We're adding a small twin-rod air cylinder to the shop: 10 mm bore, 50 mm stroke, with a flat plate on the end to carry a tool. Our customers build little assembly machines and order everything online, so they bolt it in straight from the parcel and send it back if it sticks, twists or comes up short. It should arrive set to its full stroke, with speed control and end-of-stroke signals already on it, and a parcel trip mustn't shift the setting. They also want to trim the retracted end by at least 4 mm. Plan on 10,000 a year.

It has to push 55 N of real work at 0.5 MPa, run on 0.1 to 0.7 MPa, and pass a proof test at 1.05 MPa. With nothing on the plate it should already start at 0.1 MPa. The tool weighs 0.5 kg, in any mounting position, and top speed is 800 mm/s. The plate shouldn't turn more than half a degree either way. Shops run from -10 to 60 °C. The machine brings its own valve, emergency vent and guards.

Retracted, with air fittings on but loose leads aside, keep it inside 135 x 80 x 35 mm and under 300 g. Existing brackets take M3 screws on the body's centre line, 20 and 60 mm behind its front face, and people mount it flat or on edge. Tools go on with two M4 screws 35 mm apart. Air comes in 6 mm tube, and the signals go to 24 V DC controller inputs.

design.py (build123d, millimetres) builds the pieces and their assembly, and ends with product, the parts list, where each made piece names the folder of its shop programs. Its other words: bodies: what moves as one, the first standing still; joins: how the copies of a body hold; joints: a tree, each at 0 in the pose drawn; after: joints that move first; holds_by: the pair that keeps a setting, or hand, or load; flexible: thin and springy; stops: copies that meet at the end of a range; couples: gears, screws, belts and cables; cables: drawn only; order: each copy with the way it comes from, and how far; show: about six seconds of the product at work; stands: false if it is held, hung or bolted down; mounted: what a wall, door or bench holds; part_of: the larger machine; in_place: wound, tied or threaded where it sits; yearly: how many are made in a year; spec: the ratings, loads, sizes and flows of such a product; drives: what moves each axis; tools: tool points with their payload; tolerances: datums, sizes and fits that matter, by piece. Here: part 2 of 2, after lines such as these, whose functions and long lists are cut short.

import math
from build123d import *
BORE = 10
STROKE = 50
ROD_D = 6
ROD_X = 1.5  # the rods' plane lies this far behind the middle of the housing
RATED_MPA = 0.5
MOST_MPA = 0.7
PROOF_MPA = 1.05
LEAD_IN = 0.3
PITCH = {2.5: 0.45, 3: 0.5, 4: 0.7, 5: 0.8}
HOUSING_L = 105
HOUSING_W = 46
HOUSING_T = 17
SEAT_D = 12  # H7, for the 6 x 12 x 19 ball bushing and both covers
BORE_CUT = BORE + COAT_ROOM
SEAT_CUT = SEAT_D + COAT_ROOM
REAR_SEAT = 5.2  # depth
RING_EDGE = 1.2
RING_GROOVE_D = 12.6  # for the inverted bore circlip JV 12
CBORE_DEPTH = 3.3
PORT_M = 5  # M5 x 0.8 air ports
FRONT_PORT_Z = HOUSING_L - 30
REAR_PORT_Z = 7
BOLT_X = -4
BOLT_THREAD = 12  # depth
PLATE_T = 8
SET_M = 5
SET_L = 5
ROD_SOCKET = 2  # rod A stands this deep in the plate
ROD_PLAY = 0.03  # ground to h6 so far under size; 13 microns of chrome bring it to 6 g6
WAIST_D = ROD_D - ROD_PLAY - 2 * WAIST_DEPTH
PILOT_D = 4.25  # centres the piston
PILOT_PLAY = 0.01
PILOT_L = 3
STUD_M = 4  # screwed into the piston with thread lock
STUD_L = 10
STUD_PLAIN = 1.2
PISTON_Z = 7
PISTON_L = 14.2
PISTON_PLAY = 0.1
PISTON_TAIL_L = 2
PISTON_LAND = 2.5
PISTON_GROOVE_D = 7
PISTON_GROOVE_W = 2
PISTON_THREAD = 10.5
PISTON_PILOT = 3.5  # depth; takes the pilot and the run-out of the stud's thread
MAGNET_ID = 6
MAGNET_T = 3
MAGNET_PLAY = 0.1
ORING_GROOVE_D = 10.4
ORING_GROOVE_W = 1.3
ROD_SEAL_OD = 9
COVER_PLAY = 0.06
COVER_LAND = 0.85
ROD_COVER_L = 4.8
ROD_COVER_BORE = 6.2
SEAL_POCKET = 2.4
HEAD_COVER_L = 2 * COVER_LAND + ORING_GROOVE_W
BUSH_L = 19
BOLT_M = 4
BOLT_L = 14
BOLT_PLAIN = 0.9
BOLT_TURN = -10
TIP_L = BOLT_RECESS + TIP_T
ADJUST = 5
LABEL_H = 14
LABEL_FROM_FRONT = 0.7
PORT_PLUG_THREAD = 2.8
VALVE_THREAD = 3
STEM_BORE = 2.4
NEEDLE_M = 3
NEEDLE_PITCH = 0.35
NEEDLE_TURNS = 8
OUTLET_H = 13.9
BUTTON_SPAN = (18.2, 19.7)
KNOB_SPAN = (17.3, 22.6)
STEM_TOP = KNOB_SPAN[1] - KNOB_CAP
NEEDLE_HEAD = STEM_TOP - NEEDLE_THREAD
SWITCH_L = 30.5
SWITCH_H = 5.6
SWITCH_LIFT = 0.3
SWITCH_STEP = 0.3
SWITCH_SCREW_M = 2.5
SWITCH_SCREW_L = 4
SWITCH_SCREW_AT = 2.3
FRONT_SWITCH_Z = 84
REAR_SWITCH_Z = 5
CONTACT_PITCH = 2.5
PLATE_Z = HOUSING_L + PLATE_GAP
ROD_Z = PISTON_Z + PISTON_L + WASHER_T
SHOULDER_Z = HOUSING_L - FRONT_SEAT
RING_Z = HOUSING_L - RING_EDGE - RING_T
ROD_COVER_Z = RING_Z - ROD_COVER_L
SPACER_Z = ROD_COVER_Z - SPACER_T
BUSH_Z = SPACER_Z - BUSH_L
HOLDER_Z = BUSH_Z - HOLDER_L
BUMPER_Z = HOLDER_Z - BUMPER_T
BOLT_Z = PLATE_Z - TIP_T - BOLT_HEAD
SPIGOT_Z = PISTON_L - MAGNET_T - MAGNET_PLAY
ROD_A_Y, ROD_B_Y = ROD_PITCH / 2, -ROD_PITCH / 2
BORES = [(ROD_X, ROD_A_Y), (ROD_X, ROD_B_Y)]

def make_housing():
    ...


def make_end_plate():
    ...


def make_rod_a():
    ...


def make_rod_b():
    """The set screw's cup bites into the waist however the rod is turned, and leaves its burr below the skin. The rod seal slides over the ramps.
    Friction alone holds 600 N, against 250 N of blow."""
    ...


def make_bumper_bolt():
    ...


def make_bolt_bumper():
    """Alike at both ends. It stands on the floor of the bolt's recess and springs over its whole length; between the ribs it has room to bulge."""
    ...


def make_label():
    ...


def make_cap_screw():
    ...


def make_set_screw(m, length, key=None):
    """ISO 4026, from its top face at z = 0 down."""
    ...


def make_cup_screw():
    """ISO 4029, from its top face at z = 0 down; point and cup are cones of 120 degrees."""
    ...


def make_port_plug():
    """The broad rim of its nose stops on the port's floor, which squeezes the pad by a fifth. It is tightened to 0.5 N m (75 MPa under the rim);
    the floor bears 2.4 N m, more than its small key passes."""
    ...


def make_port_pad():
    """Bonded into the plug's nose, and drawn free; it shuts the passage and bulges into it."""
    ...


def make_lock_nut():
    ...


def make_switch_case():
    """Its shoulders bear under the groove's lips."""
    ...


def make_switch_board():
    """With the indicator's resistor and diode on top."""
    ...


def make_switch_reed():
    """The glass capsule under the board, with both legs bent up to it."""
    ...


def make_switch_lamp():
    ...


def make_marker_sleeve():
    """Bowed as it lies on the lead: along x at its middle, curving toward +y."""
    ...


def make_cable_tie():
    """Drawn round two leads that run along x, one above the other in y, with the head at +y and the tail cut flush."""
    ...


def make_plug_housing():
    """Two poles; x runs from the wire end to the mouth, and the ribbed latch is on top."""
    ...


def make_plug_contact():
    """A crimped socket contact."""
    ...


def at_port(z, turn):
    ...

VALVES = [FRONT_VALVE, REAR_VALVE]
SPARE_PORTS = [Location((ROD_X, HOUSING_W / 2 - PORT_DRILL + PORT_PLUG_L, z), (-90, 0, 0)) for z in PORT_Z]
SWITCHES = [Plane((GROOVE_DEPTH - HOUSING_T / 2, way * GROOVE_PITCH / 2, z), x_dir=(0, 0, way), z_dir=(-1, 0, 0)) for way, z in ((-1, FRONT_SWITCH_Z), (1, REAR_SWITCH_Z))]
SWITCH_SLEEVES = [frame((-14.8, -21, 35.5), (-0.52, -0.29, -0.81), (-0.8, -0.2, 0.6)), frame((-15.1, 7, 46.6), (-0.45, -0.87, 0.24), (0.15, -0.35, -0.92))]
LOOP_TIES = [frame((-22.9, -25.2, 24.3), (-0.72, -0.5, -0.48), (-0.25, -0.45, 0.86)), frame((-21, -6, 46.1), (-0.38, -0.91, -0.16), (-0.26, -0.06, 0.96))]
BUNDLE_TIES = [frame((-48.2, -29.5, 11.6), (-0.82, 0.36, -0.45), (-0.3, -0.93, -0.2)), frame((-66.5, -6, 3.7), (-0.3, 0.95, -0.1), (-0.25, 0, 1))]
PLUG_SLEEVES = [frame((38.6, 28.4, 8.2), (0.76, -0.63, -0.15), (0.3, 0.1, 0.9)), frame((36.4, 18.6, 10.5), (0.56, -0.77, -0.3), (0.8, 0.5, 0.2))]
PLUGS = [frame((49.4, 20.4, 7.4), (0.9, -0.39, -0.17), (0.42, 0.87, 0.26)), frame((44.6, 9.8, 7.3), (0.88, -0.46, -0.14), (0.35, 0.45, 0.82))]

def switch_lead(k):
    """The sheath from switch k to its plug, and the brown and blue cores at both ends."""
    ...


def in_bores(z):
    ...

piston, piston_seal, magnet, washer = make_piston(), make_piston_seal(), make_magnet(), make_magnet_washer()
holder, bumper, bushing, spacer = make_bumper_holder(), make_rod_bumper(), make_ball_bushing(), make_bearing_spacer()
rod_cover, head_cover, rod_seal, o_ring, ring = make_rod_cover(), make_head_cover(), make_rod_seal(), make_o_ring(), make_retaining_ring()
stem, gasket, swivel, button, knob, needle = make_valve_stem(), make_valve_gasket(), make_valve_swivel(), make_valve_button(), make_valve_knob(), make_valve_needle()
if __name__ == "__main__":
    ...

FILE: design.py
    case, board, reed, lamp = make_switch_case(), make_switch_board(), make_switch_reed(), make_switch_lamp()
    port_plug, port_pad, switch_screw = make_port_plug(), make_port_pad(), make_set_screw(SWITCH_SCREW_M, SWITCH_SCREW_L)
    sleeve, tie, plug, contact = make_marker_sleeve(), make_cable_tie(), make_plug_housing(), make_plug_contact()
    assembly = Compound(children=[
        Location((0, 0, 0)) * make_housing(),  # Housing-1
        Location((0, 0, PLATE_Z)) * make_end_plate(),  # End plate-1
        Location((ROD_X, ROD_A_Y, ROD_Z)) * make_rod_a(),  # Piston rod A-1
        Location((ROD_X, ROD_B_Y, ROD_Z)) * make_rod_b(),  # Piston rod B-1
        Location((ROD_X, ROD_A_Y, PLATE_Z + PLATE_T - CBORE_DEPTH)) * make_cap_screw(),  # Rod screw, thread lock-1
        Location((ROD_X - WAIST_D / 2 - SET_L, ROD_B_Y, PLATE_Z + PLATE_T / 2), (0, -90, 0)) * make_cup_screw(),  # Rod set screw, thread lock-1
        *[place * piston for place in in_bores(PISTON_Z)],  # Piston
        *[place * piston_seal for place in in_bores(PISTON_Z + PISTON_TAIL_L + PISTON_LAND + PISTON_GROOVE_W / 2)],  # Piston seal
        *[place * magnet for place in in_bores(PISTON_Z + SPIGOT_Z)],  # Magnet
        *[place * washer for place in in_bores(PISTON_Z + PISTON_L)],  # Magnet washer
        *[place * holder for place in in_bores(HOLDER_Z)],  # Bumper holder
        *[place * bumper for place in in_bores(BUMPER_Z)],  # Rod bumper
        *[place * bushing for place in in_bores(BUSH_Z)],  # Ball bushing
        *[place * spacer for place in in_bores(SPACER_Z)],  # Bearing spacer
        *[place * rod_cover for place in in_bores(ROD_COVER_Z)],  # Rod cover
        *[place * rod_seal for place in in_bores(ROD_COVER_Z + SEAL_POCKET)],  # Rod seal
        *[place * head_cover for place in in_bores(REAR_SEAT - HEAD_COVER_L)],  # Head cover
        *[place * o_ring for top in (ROD_COVER_Z + ROD_COVER_L, REAR_SEAT) for place in in_bores(top - COVER_LAND - ORING_GROOVE_W / 2)],  # Cover O-ring
        *[place * Rot(0, 0, 90) * ring for z in (RING_Z, RING_EDGE) for place in in_bores(z)],  # Retaining ring
        Location((BOLT_X, 0, BOLT_Z), (0, 0, BOLT_TURN)) * make_bumper_bolt(),  # Bumper bolt-1
        Location((BOLT_X, 0, PLATE_Z - TIP_L)) * make_bolt_bumper(),  # Bolt bumper-1
        Location((BOLT_X, 0, HOUSING_L)) * make_lock_nut(),  # Lock nut-1
        Plane((-HOUSING_T / 2, 0, HOUSING_L - LABEL_FROM_FRONT - LABEL_H / 2), x_dir=(0, -1, 0), z_dir=(-1, 0, 0)).location * make_label(),  # Rating label-1
        *[place * port_plug for place in SPARE_PORTS],  # Port plug
        *[place * port_pad for place in SPARE_PORTS],  # Port plug seal
        *[at_port(z, hexagon) * stem for z, _, hexagon, _ in VALVES],  # Speed controller stem
        *[at_port(z, 0) * gasket for z, *_ in VALVES],  # Speed controller gasket
        *[at_port(z, outlet) * swivel for z, outlet, *_ in VALVES],  # Speed controller elbow
        *[at_port(z, outlet) * Location((0, 0, OUTLET_H), (0, 90, 0)) * button for z, outlet, *_ in VALVES],  # Speed controller collet
        *[at_port(z, pointer) * knob for z, *_, pointer in VALVES],  # Speed controller knob
        *[at_port(z, pointer) * needle for z, *_, pointer in VALVES],  # Speed controller needle
        *[plane.location * case for plane in SWITCHES],  # Auto switch case
        *[plane.location * board for plane in SWITCHES],  # Auto switch board
        *[plane.location * reed for plane in SWITCHES],  # Auto switch reed
        *[plane.location * lamp for plane in SWITCHES],  # Auto switch indicator
        *[plane.location * Pos(SWITCH_SCREW_AT, 0, SWITCH_SCREW_L) * switch_screw for plane in SWITCHES],  # Switch set screw
        *[plane.location * sleeve for plane in SWITCH_SLEEVES + PLUG_SLEEVES],  # Marker sleeve
        *[plane.location * tie for plane in LOOP_TIES + BUNDLE_TIES],  # Cable tie
        *[plane.location * plug for plane in PLUGS],  # Plug housing
        *[plane.location * Pos(0, way * CONTACT_PITCH / 2) * contact for plane in PLUGS for way in (-1, 1)],  # Plug contact
    ])


def both(*names):
    return [f"{name}-{k}" for name in names for k in (1, 2)]


def thread(m, start, end, male=False, pitch=None):
    return {"male": male, "d": m, "pitch": pitch or PITCH[m], "from": start, "to": end}


VALVE = "elbow speed controller M5, 6 mm tube, meter-out, push lock, 10 bar"
SWITCH = "reed auto switch, two-wire, 24 V DC 5 to 40 mA, potted, with indicator"
PORT_PLUG = "flush port plug M5, hexagon socket 2, with bonded NBR face seal, coated with thread lock"
PLUG = "latching plug, 2 poles, 2.5 mm pitch, 3 A, with crimp contacts"
VALVE_PARTS = [f"Speed controller {part}" for part in ("stem", "gasket", "elbow", "collet", "knob", "needle")]
SWITCH_PARTS = [f"Auto switch {part}" for part in ("case", "board", "reed", "indicator")]
ENDS = [(1, "front", FRONT_PORT_Z), (2, "rear", REAR_PORT_Z)]
RODS = ["Piston rod A-1", "Piston rod B-1"]
STUD = thread(STUD_M, [0, 0, -PILOT_L - STUD_PLAIN], [0, 0, -STUD_L], male=True)
ADJUST_TURN = round(360 * ADJUST / PITCH[BOLT_M])
PUSH_AREA = len(BORES) * math.pi * BORE**2 / 4
TOP, BOTTOM, FACE, PORTS, SPARE = [0, 0, 1], [0, 0, -1], [-1, 0, 0], [0, -1, 0], [0, 1, 0]


def bore_steps(k):
    """Closes the rear of bore k, puts its piston in from the front, and stacks the guide and the seals over the rod."""
    return [
        {"group": f"head cover {k}", "steps": [{"put": [f"Head cover-{k}"]}, {"put": [f"Cover O-ring-{k + 2}"], "from": TOP, "travel": 4}]},
        {"put": [f"@head cover {k}"], "from": BOTTOM, "travel": 10},
        {"put": [f"Retaining ring-{k + 2}"], "from": BOTTOM, "travel": 6},
        {"group": f"piston and rod {k}", "steps": [
            {"put": [f"Piston-{k}"]},
            {"put": [f"Piston seal-{k}"], "from": BOTTOM, "travel": 10},
            {"put": [f"Magnet-{k}"], "from": TOP, "travel": 6},
            {"put": [f"Magnet washer-{k}"], "from": TOP, "travel": 4},
            {"put": [RODS[k - 1]], "from": TOP, "travel": 12}]},
        {"put": [f"@piston and rod {k}"], "from": TOP, "travel": HOUSING_L},
        {"put": [f"Rod bumper-{k}"], "from": TOP, "travel": 55},
        {"put": [f"Bumper holder-{k}"], "from": TOP, "travel": 55},
        {"put": [f"Ball bushing-{k}"], "from": TOP, "travel": 50},
        {"put": [f"Bearing spacer-{k}"], "from": TOP, "travel": 30},
        {"group": f"rod cover {k}", "steps": [
            {"put": [f"Rod cover-{k}"]},
            {"put": [f"Rod seal-{k}"], "from": BOTTOM, "travel": 5},
            {"put": [f"Cover O-ring-{k}"], "from": TOP, "travel": 4}]},
        {"put": [f"@rod cover {k}"], "from": TOP, "travel": 30},
        # A sleeve pushes the ring down onto the cover, with about 50 N, until it springs into its groove
        {"put": [f"Retaining ring-{k}"], "from": TOP, "travel": 25},
    ]


def cover_fits(length):
    """Both lands of a cover, and the root of its O-ring groove."""
    groove = length - COVER_LAND - ORING_GROOVE_W
    return [*[{"at": [(SEAT_D - COVER_PLAY) / 2, 0, z], "size": "h8"} for z in (groove / 2, length - COVER_LAND / 2)],
            {"at": [ORING_GROOVE_D / 2, 0, groove + ORING_GROOVE_W / 2], "size": "h9", "ra": 1.6}]


product = {
    "name": "Twin-rod pneumatic slide cylinder, 10 mm bore, 50 mm stroke",
    "yearly": 10000,
    "pieces": {
        "Housing": {"folder": "housing", "material": "aluminium 6063-T6", "finish": "anodised aluminium", "threads": [thread(BOLT_M, [BOLT_X, 0, HOUSING_L], [BOLT_X, 0, HOUSING_L - BOLT_THREAD])]},
        "End plate": {"folder": "end_plate", "material": "aluminium 6063-T6", "finish": "anodised aluminium"},
        "Piston rod A": {"folder": "rod_a", "material": "bearing steel 100Cr6", "finish": "chrome", "threads": [STUD]},
        "Piston rod B": {"folder": "rod_b", "material": "bearing steel 100Cr6", "finish": "chrome", "threads": [STUD]},
        "Piston": {"folder": "piston", "material": "aluminium 6061-T6", "finish": "aluminium", "threads": [thread(STUD_M, [0, 0, PISTON_L - PISTON_PILOT], [0, 0, PISTON_L - PISTON_THREAD])]},
        "Rod cover": {"folder": "rod_cover", "material": "aluminium 6061-T6", "finish": "anodised aluminium"},
        "Head cover": {"folder": "head_cover", "material": "aluminium 6061-T6", "finish": "anodised aluminium"},
        "Bearing spacer": {"folder": "bearing_spacer", "material": "acetal (POM)", "finish": "white plastic"},
        "Bumper holder": {"folder": "bumper_holder", "material": "acetal (POM)", "finish": "white plastic"},
        "Rod bumper": {"folder": "rod_bumper", "material": "TPU", "finish": "#c98a2e plastic"},
        "Bumper bolt": {"folder": "bumper_bolt", "material": "cold-heading steel C10C", "finish": "nickel", "threads": [thread(BOLT_M, [0, 0, -BOLT_PLAIN], [0, 0, -BOLT_L], male=True)]},
        "Bolt bumper": {"folder": "bolt_bumper", "material": "TPU", "finish": "black plastic"},
        "Rating label": {"folder": "label", "material": "PET", "finish": "#aab2bd plastic"},
        "Ball bushing": {"bought": "linear ball bush 6 x 12 x 19, standard, 206 N", "material": "bearing steel", "finish": "ground steel", "grams": 8},
        "Retaining ring": {"bought": "inverted bore circlip JV 12 x 0.6, groove 12.6 x 0.7", "material": "spring steel", "finish": "blackened steel", "grams": 0.25, "flexible": True},
        "Cover O-ring": {"bought": "ORING 10x1", "material": "rubber NBR", "finish": "black rubber"},
        "Piston seal": {"bought": "pneumatic piston seal 10 x 7 x 1.6, double acting, waisted low-friction section, NBR 70", "material": "rubber NBR", "finish": "black rubber", "grams": 0.06},
        "Rod seal": {"bought": "pneumatic rod seal 6 x 9 x 2, U-cup, NBR", "material": "rubber NBR", "finish": "black rubber", "grams": 0.08},
        "Magnet": {"bought": "ring magnet 9.5 x 6 x 3, magnetised along, neodymium", "material": "neodymium magnet", "finish": "nickel", "grams": 0.95},
        "Magnet washer": {"bought": "ISO7089 M4", "material": "stainless steel 304", "finish": "stainless steel"},
        "Rod screw, thread lock": {"bought": "ISO4762 M3x10", "finish": "nickel"},
        "Rod set screw, thread lock": {"bought": "cup point set screw ISO 4029 M5 x 5, 45H", "material": "steel", "finish": "nickel", "grams": 0.55, "threads": [thread(SET_M, [0, 0, 0], [0, 0, -SET_L], male=True)]},
        "Lock nut": {"bought": "ISO4032 M4", "finish": "nickel"},
        "Port plug": {"bought": PORT_PLUG, "material": "steel", "finish": "nickel", "grams": 0.5, "threads": [thread(PORT_M, [0, 0, 0], [0, 0, -PORT_PLUG_THREAD], male=True)]},
        "Port plug seal": {"bought": PORT_PLUG, "material": "rubber NBR", "finish": "black rubber", "grams": 0.01},
        "Speed controller stem": {"bought": VALVE, "material": "brass", "finish": "nickel", "grams": 4.8, "threads": [
            thread(PORT_M, [0, 0, 0], [0, 0, -VALVE_THREAD], male=True), thread(NEEDLE_M, [0, 0, STEM_TOP], [0, 0, OUTLET_H + STEM_BORE / 2], pitch=NEEDLE_PITCH)]},
        "Speed controller gasket": {"bought": VALVE, "material": "rubber NBR", "finish": "stainless steel", "grams": 0.05},
        "Speed controller elbow": {"bought": VALVE, "material": "PBT", "finish": "#e8eaee plastic", "grams": 1.2},
        "Speed controller collet": {"bought": VALVE, "material": "acetal (POM)", "finish": "#dcdfe4 plastic", "grams": 0.2},
        "Speed controller knob": {"bought": VALVE, "material": "acetal (POM)", "finish": "#c6cbd1 plastic", "grams": 0.3},
        "Speed controller needle": {"bought": VALVE, "material": "brass", "finish": "brass", "grams": 0.3, "threads": [thread(NEEDLE_M, [0, 0, STEM_TOP], [0, 0, NEEDLE_HEAD], male=True, pitch=NEEDLE_PITCH)]},
        "Auto switch case": {"bought": SWITCH, "material": "PBT", "finish": "black plastic", "grams": 1.3, "threads": [thread(SWITCH_SCREW_M, [SWITCH_SCREW_AT, 0, SWITCH_H - SWITCH_STEP], [SWITCH_SCREW_AT, 0, SWITCH_LIFT])]},
        "Auto switch board": {"bought": SWITCH, "material": "FR4", "finish": "green plastic", "grams": 0.1},
        "Auto switch reed": {"bought": SWITCH, "material": "glass", "finish": "#9fd0b8 plastic", "grams": 0.08},
        "Auto switch indicator": {"bought": SWITCH, "material": "PC", "finish": "#6a6650 plastic", "grams": 0.01},
        "Switch set screw": {"bought": "ISO4026 M2.5x4", "finish": "blackened steel"},
        "Marker sleeve": {"bought": "wire marker sleeve 3.2 x 4 x 20.5, soft PVC", "material": "PVC", "finish": "#f4f5f8 plastic", "grams": 0.12, "flexible": True},
        "Cable tie": {"bought": "cable tie 2.5 x 100, nylon, 80 N", "material": "PA66", "finish": "black plastic", "grams": 0.12, "flexible": True},
        "Plug housing": {"bought": PLUG, "material": "PA66", "finish": "black plastic", "grams": 0.55},
        "Plug contact": {"bought": PLUG, "material": "phosphor bronze", "finish": "tin", "grams": 0.1},
    },
    "bodies": {
        "housing": ["Housing-1"],
        "slide": ["End plate-1", *RODS, "Rod screw, thread lock-1", "Rod set screw, thread lock-1", *both("Piston", "Piston seal", "Magnet", "Magnet washer")],
        "bumper bolt": ["Bumper bolt-1", "Bolt bumper-1"],
        "lock nut": ["Lock nut-1"],
        **{f"{end} elbow": [f"Speed controller elbow-{k}", f"Speed controller collet-{k}"] for k, end, _ in ENDS},
        **{f"{end} {part}": [f"Speed controller {part}-{k}"] for part in ("knob", "needle") for k, end, _ in ENDS},
    },
    "joins": [
        ["Bolt bumper-1", "Bumper bolt-1", "press"],
        ["Rating label-1", "Housing-1", "glue"],
        *[[f"Auto switch {part}-{k}", f"Auto switch board-{k}", "solder"] for part in ("reed", "indicator") for k in (1, 2)],
    ],
    "joints": [
        {"name": "stroke", "type": "slide", "on": "housing", "moves": "slide", "at": [ROD_X, 0, PLATE_Z], "axis": TOP, "range": [0, STROKE]},
        # The bumper bolt shortens the return by up to 5 mm, where 5 mm of thread still hold; it has no stop, and further on it unscrews right out
        {"name": "stroke setting", "type": "screw", "on": "housing", "moves": "bumper bolt", "at": [BOLT_X, 0, HOUSING_L], "axis": TOP, "pitch": PITCH[BOLT_M],
         "range": [0, ADJUST_TURN], "after": {"stroke": STROKE, "lock nut": 90}, "holds_by": ["Lock nut-1", "Housing-1"]},
        # The nut is eased a quarter turn, and run back down to the housing by as much as the bolt has come out
        {"name": "lock nut", "type": "screw", "on": "bumper bolt", "moves": "lock nut", "at": [BOLT_X, 0, HOUSING_L], "axis": TOP, "pitch": PITCH[BOLT_M],
         "range": [-ADJUST_TURN, 90], "after": {"stroke": STROKE, "stroke setting": ADJUST_TURN}},
        # Each elbow is kept aimed by the friction of its seals on the stem, which aren't drawn
        *[{"name": f"{end} elbow swivel", "type": "hinge", "on": "housing", "moves": f"{end} elbow", "at": [ROD_X, -HOUSING_W / 2 - OUTLET_H, z], "axis": PORTS,
           "holds_by": [f"Speed controller elbow-{k}", f"Speed controller stem-{k}"]} for k, end, z in ENDS],
        *[{"name": f"{end} throttle", "type": "hinge", "on": "housing", "moves": f"{end} knob", "at": [ROD_X, -HOUSING_W / 2 - KNOB_SPAN[0], z], "axis": PORTS,
           "range": [-360 * NEEDLE_TURNS, 0], "holds_by": [f"Speed controller knob-{k}", f"Speed controller stem-{k}"]} for k, end, z in ENDS],
        *[{"name": f"{end} needle", "type": "screw", "on": "housing", "moves": f"{end} needle", "at": [ROD_X, -HOUSING_W / 2 - NEEDLE_HEAD, z], "axis": PORTS,
           "pitch": NEEDLE_PITCH, "range": [-360 * NEEDLE_TURNS, 0]} for _, end, z in ENDS],
    ],
    "couples": [{"follows": f"{end} needle", "drive": f"{end} throttle", "ratio": 1, "between": [f"Speed controller needle-{k}", f"Speed controller knob-{k}"]} for k, end, _ in ENDS],
    "stops": [
        {"joint": "stroke", "at": 0, "between": ["End plate-1", "Bolt bumper-1"]},
        # Both pistons meet their bumpers together
        {"joint": "stroke", "at": STROKE, "between": ["Magnet washer-1", "Rod bumper-1"]},
    ],
    # Both pistons drive. The ratings are for extending; retracting gives 50 N at 0.5 MPa and 70 N at 0.7 MPa
    "drives": [{"joint": "stroke", "by": ["Housing-1", "Piston-1"], "rated": round(PUSH_AREA * RATED_MPA, 1), "peak": round(PUSH_AREA * MOST_MPA), "speed": 800, "brake": False}],
    # Each end stop takes 0.05 J: the bare slide at full speed is 0.02 J, and with this payload the throttles are set to 400 mm/s, 0.045 J.
    # The bumpers are urethane of 55 Shore D. Under that blow and full thrust the bolt's gives 0.6 mm (17 %, 280 N), each piston's 0.25 mm (13 %, 300 N).
    # The machine guards the gap behind the plate.
    "tools": [{"on": "End plate-1", "at": [0, 0, PLATE_Z + PLATE_T], "payload_kg": 0.5}],
    # Air: 0.1 to 0.7 MPa from the machine's 5/2 valve, by 6 mm tubes; the rear elbow extends the plate, the front elbow retracts it.
    # The machine's emergency stop vents that supply; the cylinder has no driver, brake or stop button of its own.
    # 24 V DC, 5 to 40 mA a switch, from the machine's controller: brown core (plus), reed and indicator, blue core (to the input).
    # The front switch reports the extended end through Plug housing-1, the rear switch the retracted end through Plug housing-2.
    "cables": [*switch_lead(0), *switch_lead(1)],
    "order": [
        {"put": ["Housing-1"]},
        *bore_steps(1),
        *bore_steps(2),
        {"group": "stroke adjuster", "steps": [
            {"put": ["Bumper bolt-1"]},
            {"put": ["Bolt bumper-1"], "from": TOP, "travel": 5},
            {"put": ["Lock nut-1"], "from": BOTTOM, "travel": 16}]},
        {"put": ["@stroke adjuster"], "from": TOP, "travel": 30},
        *[{"put": [f"Port plug-{k}", f"Port plug seal-{k}"], "from": SPARE, "travel": 8} for k in (1, 2)],
        # From here until the set screw is tight (2 N m), air on the rear port holds both pistons on their bumpers.
        # That puts them in step and rod B's waist under the screw, and frees 59 mm of rod A for a soft collet
        {"put": ["End plate-1"], "from": TOP, "travel": 12},
        {"put": ["Rod screw, thread lock-1"], "from": TOP, "travel": 16},
        {"put": ["Rod set screw, thread lock-1"], "from": FACE, "travel": 10},
        {"put": ["Rating label-1"], "from": FACE, "travel": 5},
        *[{"put": [f"{part}-{k}" for part in VALVE_PARTS], "from": PORTS, "travel": 8} for k in (1, 2)],
        {"put": [f"{part}-1" for part in SWITCH_PARTS], "from": BOTTOM, "travel": FRONT_SWITCH_Z + 5},
        {"put": [f"{part}-2" for part in SWITCH_PARTS], "from": BOTTOM, "travel": REAR_SWITCH_Z + SWITCH_L + 5},
        {"put": both("Switch set screw"), "from": FACE, "travel": 8},
        {"put": [f"Marker sleeve-{k}" for k in (1, 2, 3, 4)], "in_place": "threaded"},
        *[{"put": [f"Plug housing-{k}", f"Plug contact-{2 * k - 1}", f"Plug contact-{2 * k}"], "from": TOP, "travel": 20} for k in (2, 1)],
        {"put": [f"Cable tie-{k}" for k in (1, 2, 3, 4)], "in_place": "tied"},
    ],
    "show": [
        {"move": {"stroke": STROKE}, "seconds": 1},
        {"move": {"stroke": STROKE}, "seconds": 0.6},
        {"move": {"stroke": 0}, "seconds": 1},
        {"move": {"stroke": 0}, "seconds": 0.6},
        {"move": {"stroke": STROKE}, "seconds": 1},
        {"move": {"stroke": STROKE}, "seconds": 0.6},
        {"move": {"stroke": 0}, "seconds": 1},
    ],
    "spec": {
        "grams": 260,  # 230 for the bare cylinder, and an estimate of 30 for switches, leads and speed controllers
        "size": [None, None, PLATE_Z + PLATE_T],
        "volts": 24,
        "celsius": [-10, 60],
        "work": [{"drive": "stroke", "by": "fluid", "out": "stroke", "travel": STROKE, "newtons": round(0.7 * PUSH_AREA * RATED_MPA), "rated": round(PUSH_AREA * RATED_MPA, 1)}],
        "loads": [{"in": "Housing-1", "bar": 10 * PROOF_MPA}, {"on": "End plate-1", "newtons": round(PUSH_AREA * MOST_MPA), "way": BOTTOM}],
        # The needles throttle and shut the exhaust. The supply comes in the other way past a one-way lip seal, which isn't drawn
        "flows": [{"of": "air", "bar": 10 * MOST_MPA, "in": room, "out": [round(v, 1) for v in (at_port(z, outlet) * Pos(BUTTON_SPAN[0], 0, OUTLET_H)).position], "bore": 1,
                   "open": {f"{end} throttle": 0}, "shut": {f"{end} throttle": -360 * NEEDLE_TURNS}}
                  for (_, end, _), (z, outlet, *_), room in zip(ENDS, VALVES, ([ROD_X + (BORE + ROD_D) / 4, ROD_A_Y, HOUSING_L / 2], [ROD_X, ROD_A_Y, (REAR_SEAT + PISTON_Z) / 2]))],
    },
    # Sizes hold before coating. As coated, the bores are 10.005 to 10.027 (Ra 0.4) and the seats 12.005 to 12.023:
    # a piston has 0.10 to 0.15 of play, a cover 0.05 to 0.10, a bushing 0.005 to 0.035, a pilot 0.01 to 0.03; the covers' O-rings are squeezed 17 to 21 %
    "tolerances": {
        # The datums are the front face and the two bushing seats, which are cut in one clamping with the bores
        "Housing": {"general": "ISO 2768-mK", "datums": [[0, HOUSING_W / 2 - 1, HOUSING_L], *[[x + SEAT_CUT / 2, y, BUSH_Z + BUSH_L / 2] for x, y in BORES]], "features": [
            *[{"at": [x + BORE_CUT / 2, y, HOUSING_L / 2], "size": "H8", "position": 0.06, "ra": 0.2} for x, y in BORES],
            *[{"at": [x + SEAT_CUT / 2, y, BUSH_Z + BUSH_L / 2], "size": "H7", "position": 0.02, "ra": 0.8} for x, y in BORES],
            *[{"at": [x + SEAT_CUT / 2, y, REAR_SEAT - HEAD_COVER_L / 2], "size": "H7", "ra": 0.8} for x, y in BORES],
            *[{"at": [x + SEAT_D / 2 - LEAD_IN, y, z], "place": 0.05} for x, y in BORES for z in (SHOULDER_Z, REAR_SEAT)],
            *[{"at": [x + (SEAT_D + RING_GROOVE_D) / 4, y, HOUSING_L - RING_EDGE], "place": 0.05} for x, y in BORES]]},
        "Piston": {"general": "ISO 2768-fH", "datums": [[(PILOT_D + MAGNET_ID) / 4, 0, PISTON_L], [PILOT_D / 2, 0, PISTON_L - PISTON_PILOT / 2]], "features": [
            {"at": [PILOT_D / 2, 0, PISTON_L - PISTON_PILOT / 2], "size": "H7"},
            *[{"at": [(BORE - PISTON_PLAY) / 2, 0, z], "size": "h8", "position": 0.02, "ra": 0.8} for z in (PISTON_TAIL_L + PISTON_LAND / 2, SPIGOT_Z - PISTON_LAND / 2)],
            {"at": [PISTON_GROOVE_D / 2, 0, PISTON_TAIL_L + PISTON_LAND + PISTON_GROOVE_W / 2], "size": "h9", "ra": 1.6},
            {"at": [(MAGNET_ID - MAGNET_PLAY) / 2, 0, PISTON_L - MAGNET_T / 2], "size": "h9"}]},
        "Rod cover": {"general": "ISO 2768-fH", "features": [
            *cover_fits(ROD_COVER_L),
            {"at": [ROD_SEAL_OD / 2, 0, SEAL_POCKET / 2], "size": "H9", "position": 0.03, "ra": 1.6},
            {"at": [ROD_COVER_BORE / 2, 0, (SEAL_POCKET + ROD_COVER_L) / 2], "size": "H9", "position": 0.03},
            {"at": [ROD_SEAL_OD / 2, 0, ROD_COVER_L], "place": 0.05}]},
        "Head cover": {"general": "ISO 2768-fH", "features": cover_fits(HEAD_COVER_L)},
        "End plate": {"general": "ISO 2768-mK", "features": [{"at": [x + ROD_D / 2, y, ROD_SOCKET / 2], "size": "H7", "position": 0.02} for x, y in BORES]},
        **{name: {"general": "ISO 2768-fH", "features": [
            {"at": [(ROD_D - ROD_PLAY) / 2, 0, STROKE], "size": "h6", "ra": 0.2},
            {"at": [(PILOT_D - PILOT_PLAY) / 2, 0, -PILOT_L / 2], "size": "h6", "position": 0.01}]} for name in ("Piston rod A", "Piston rod B")},
    },
    "stands": False,
    "mounted": ["Housing-1"],
    "part_of": "automatic assembly machine",
}
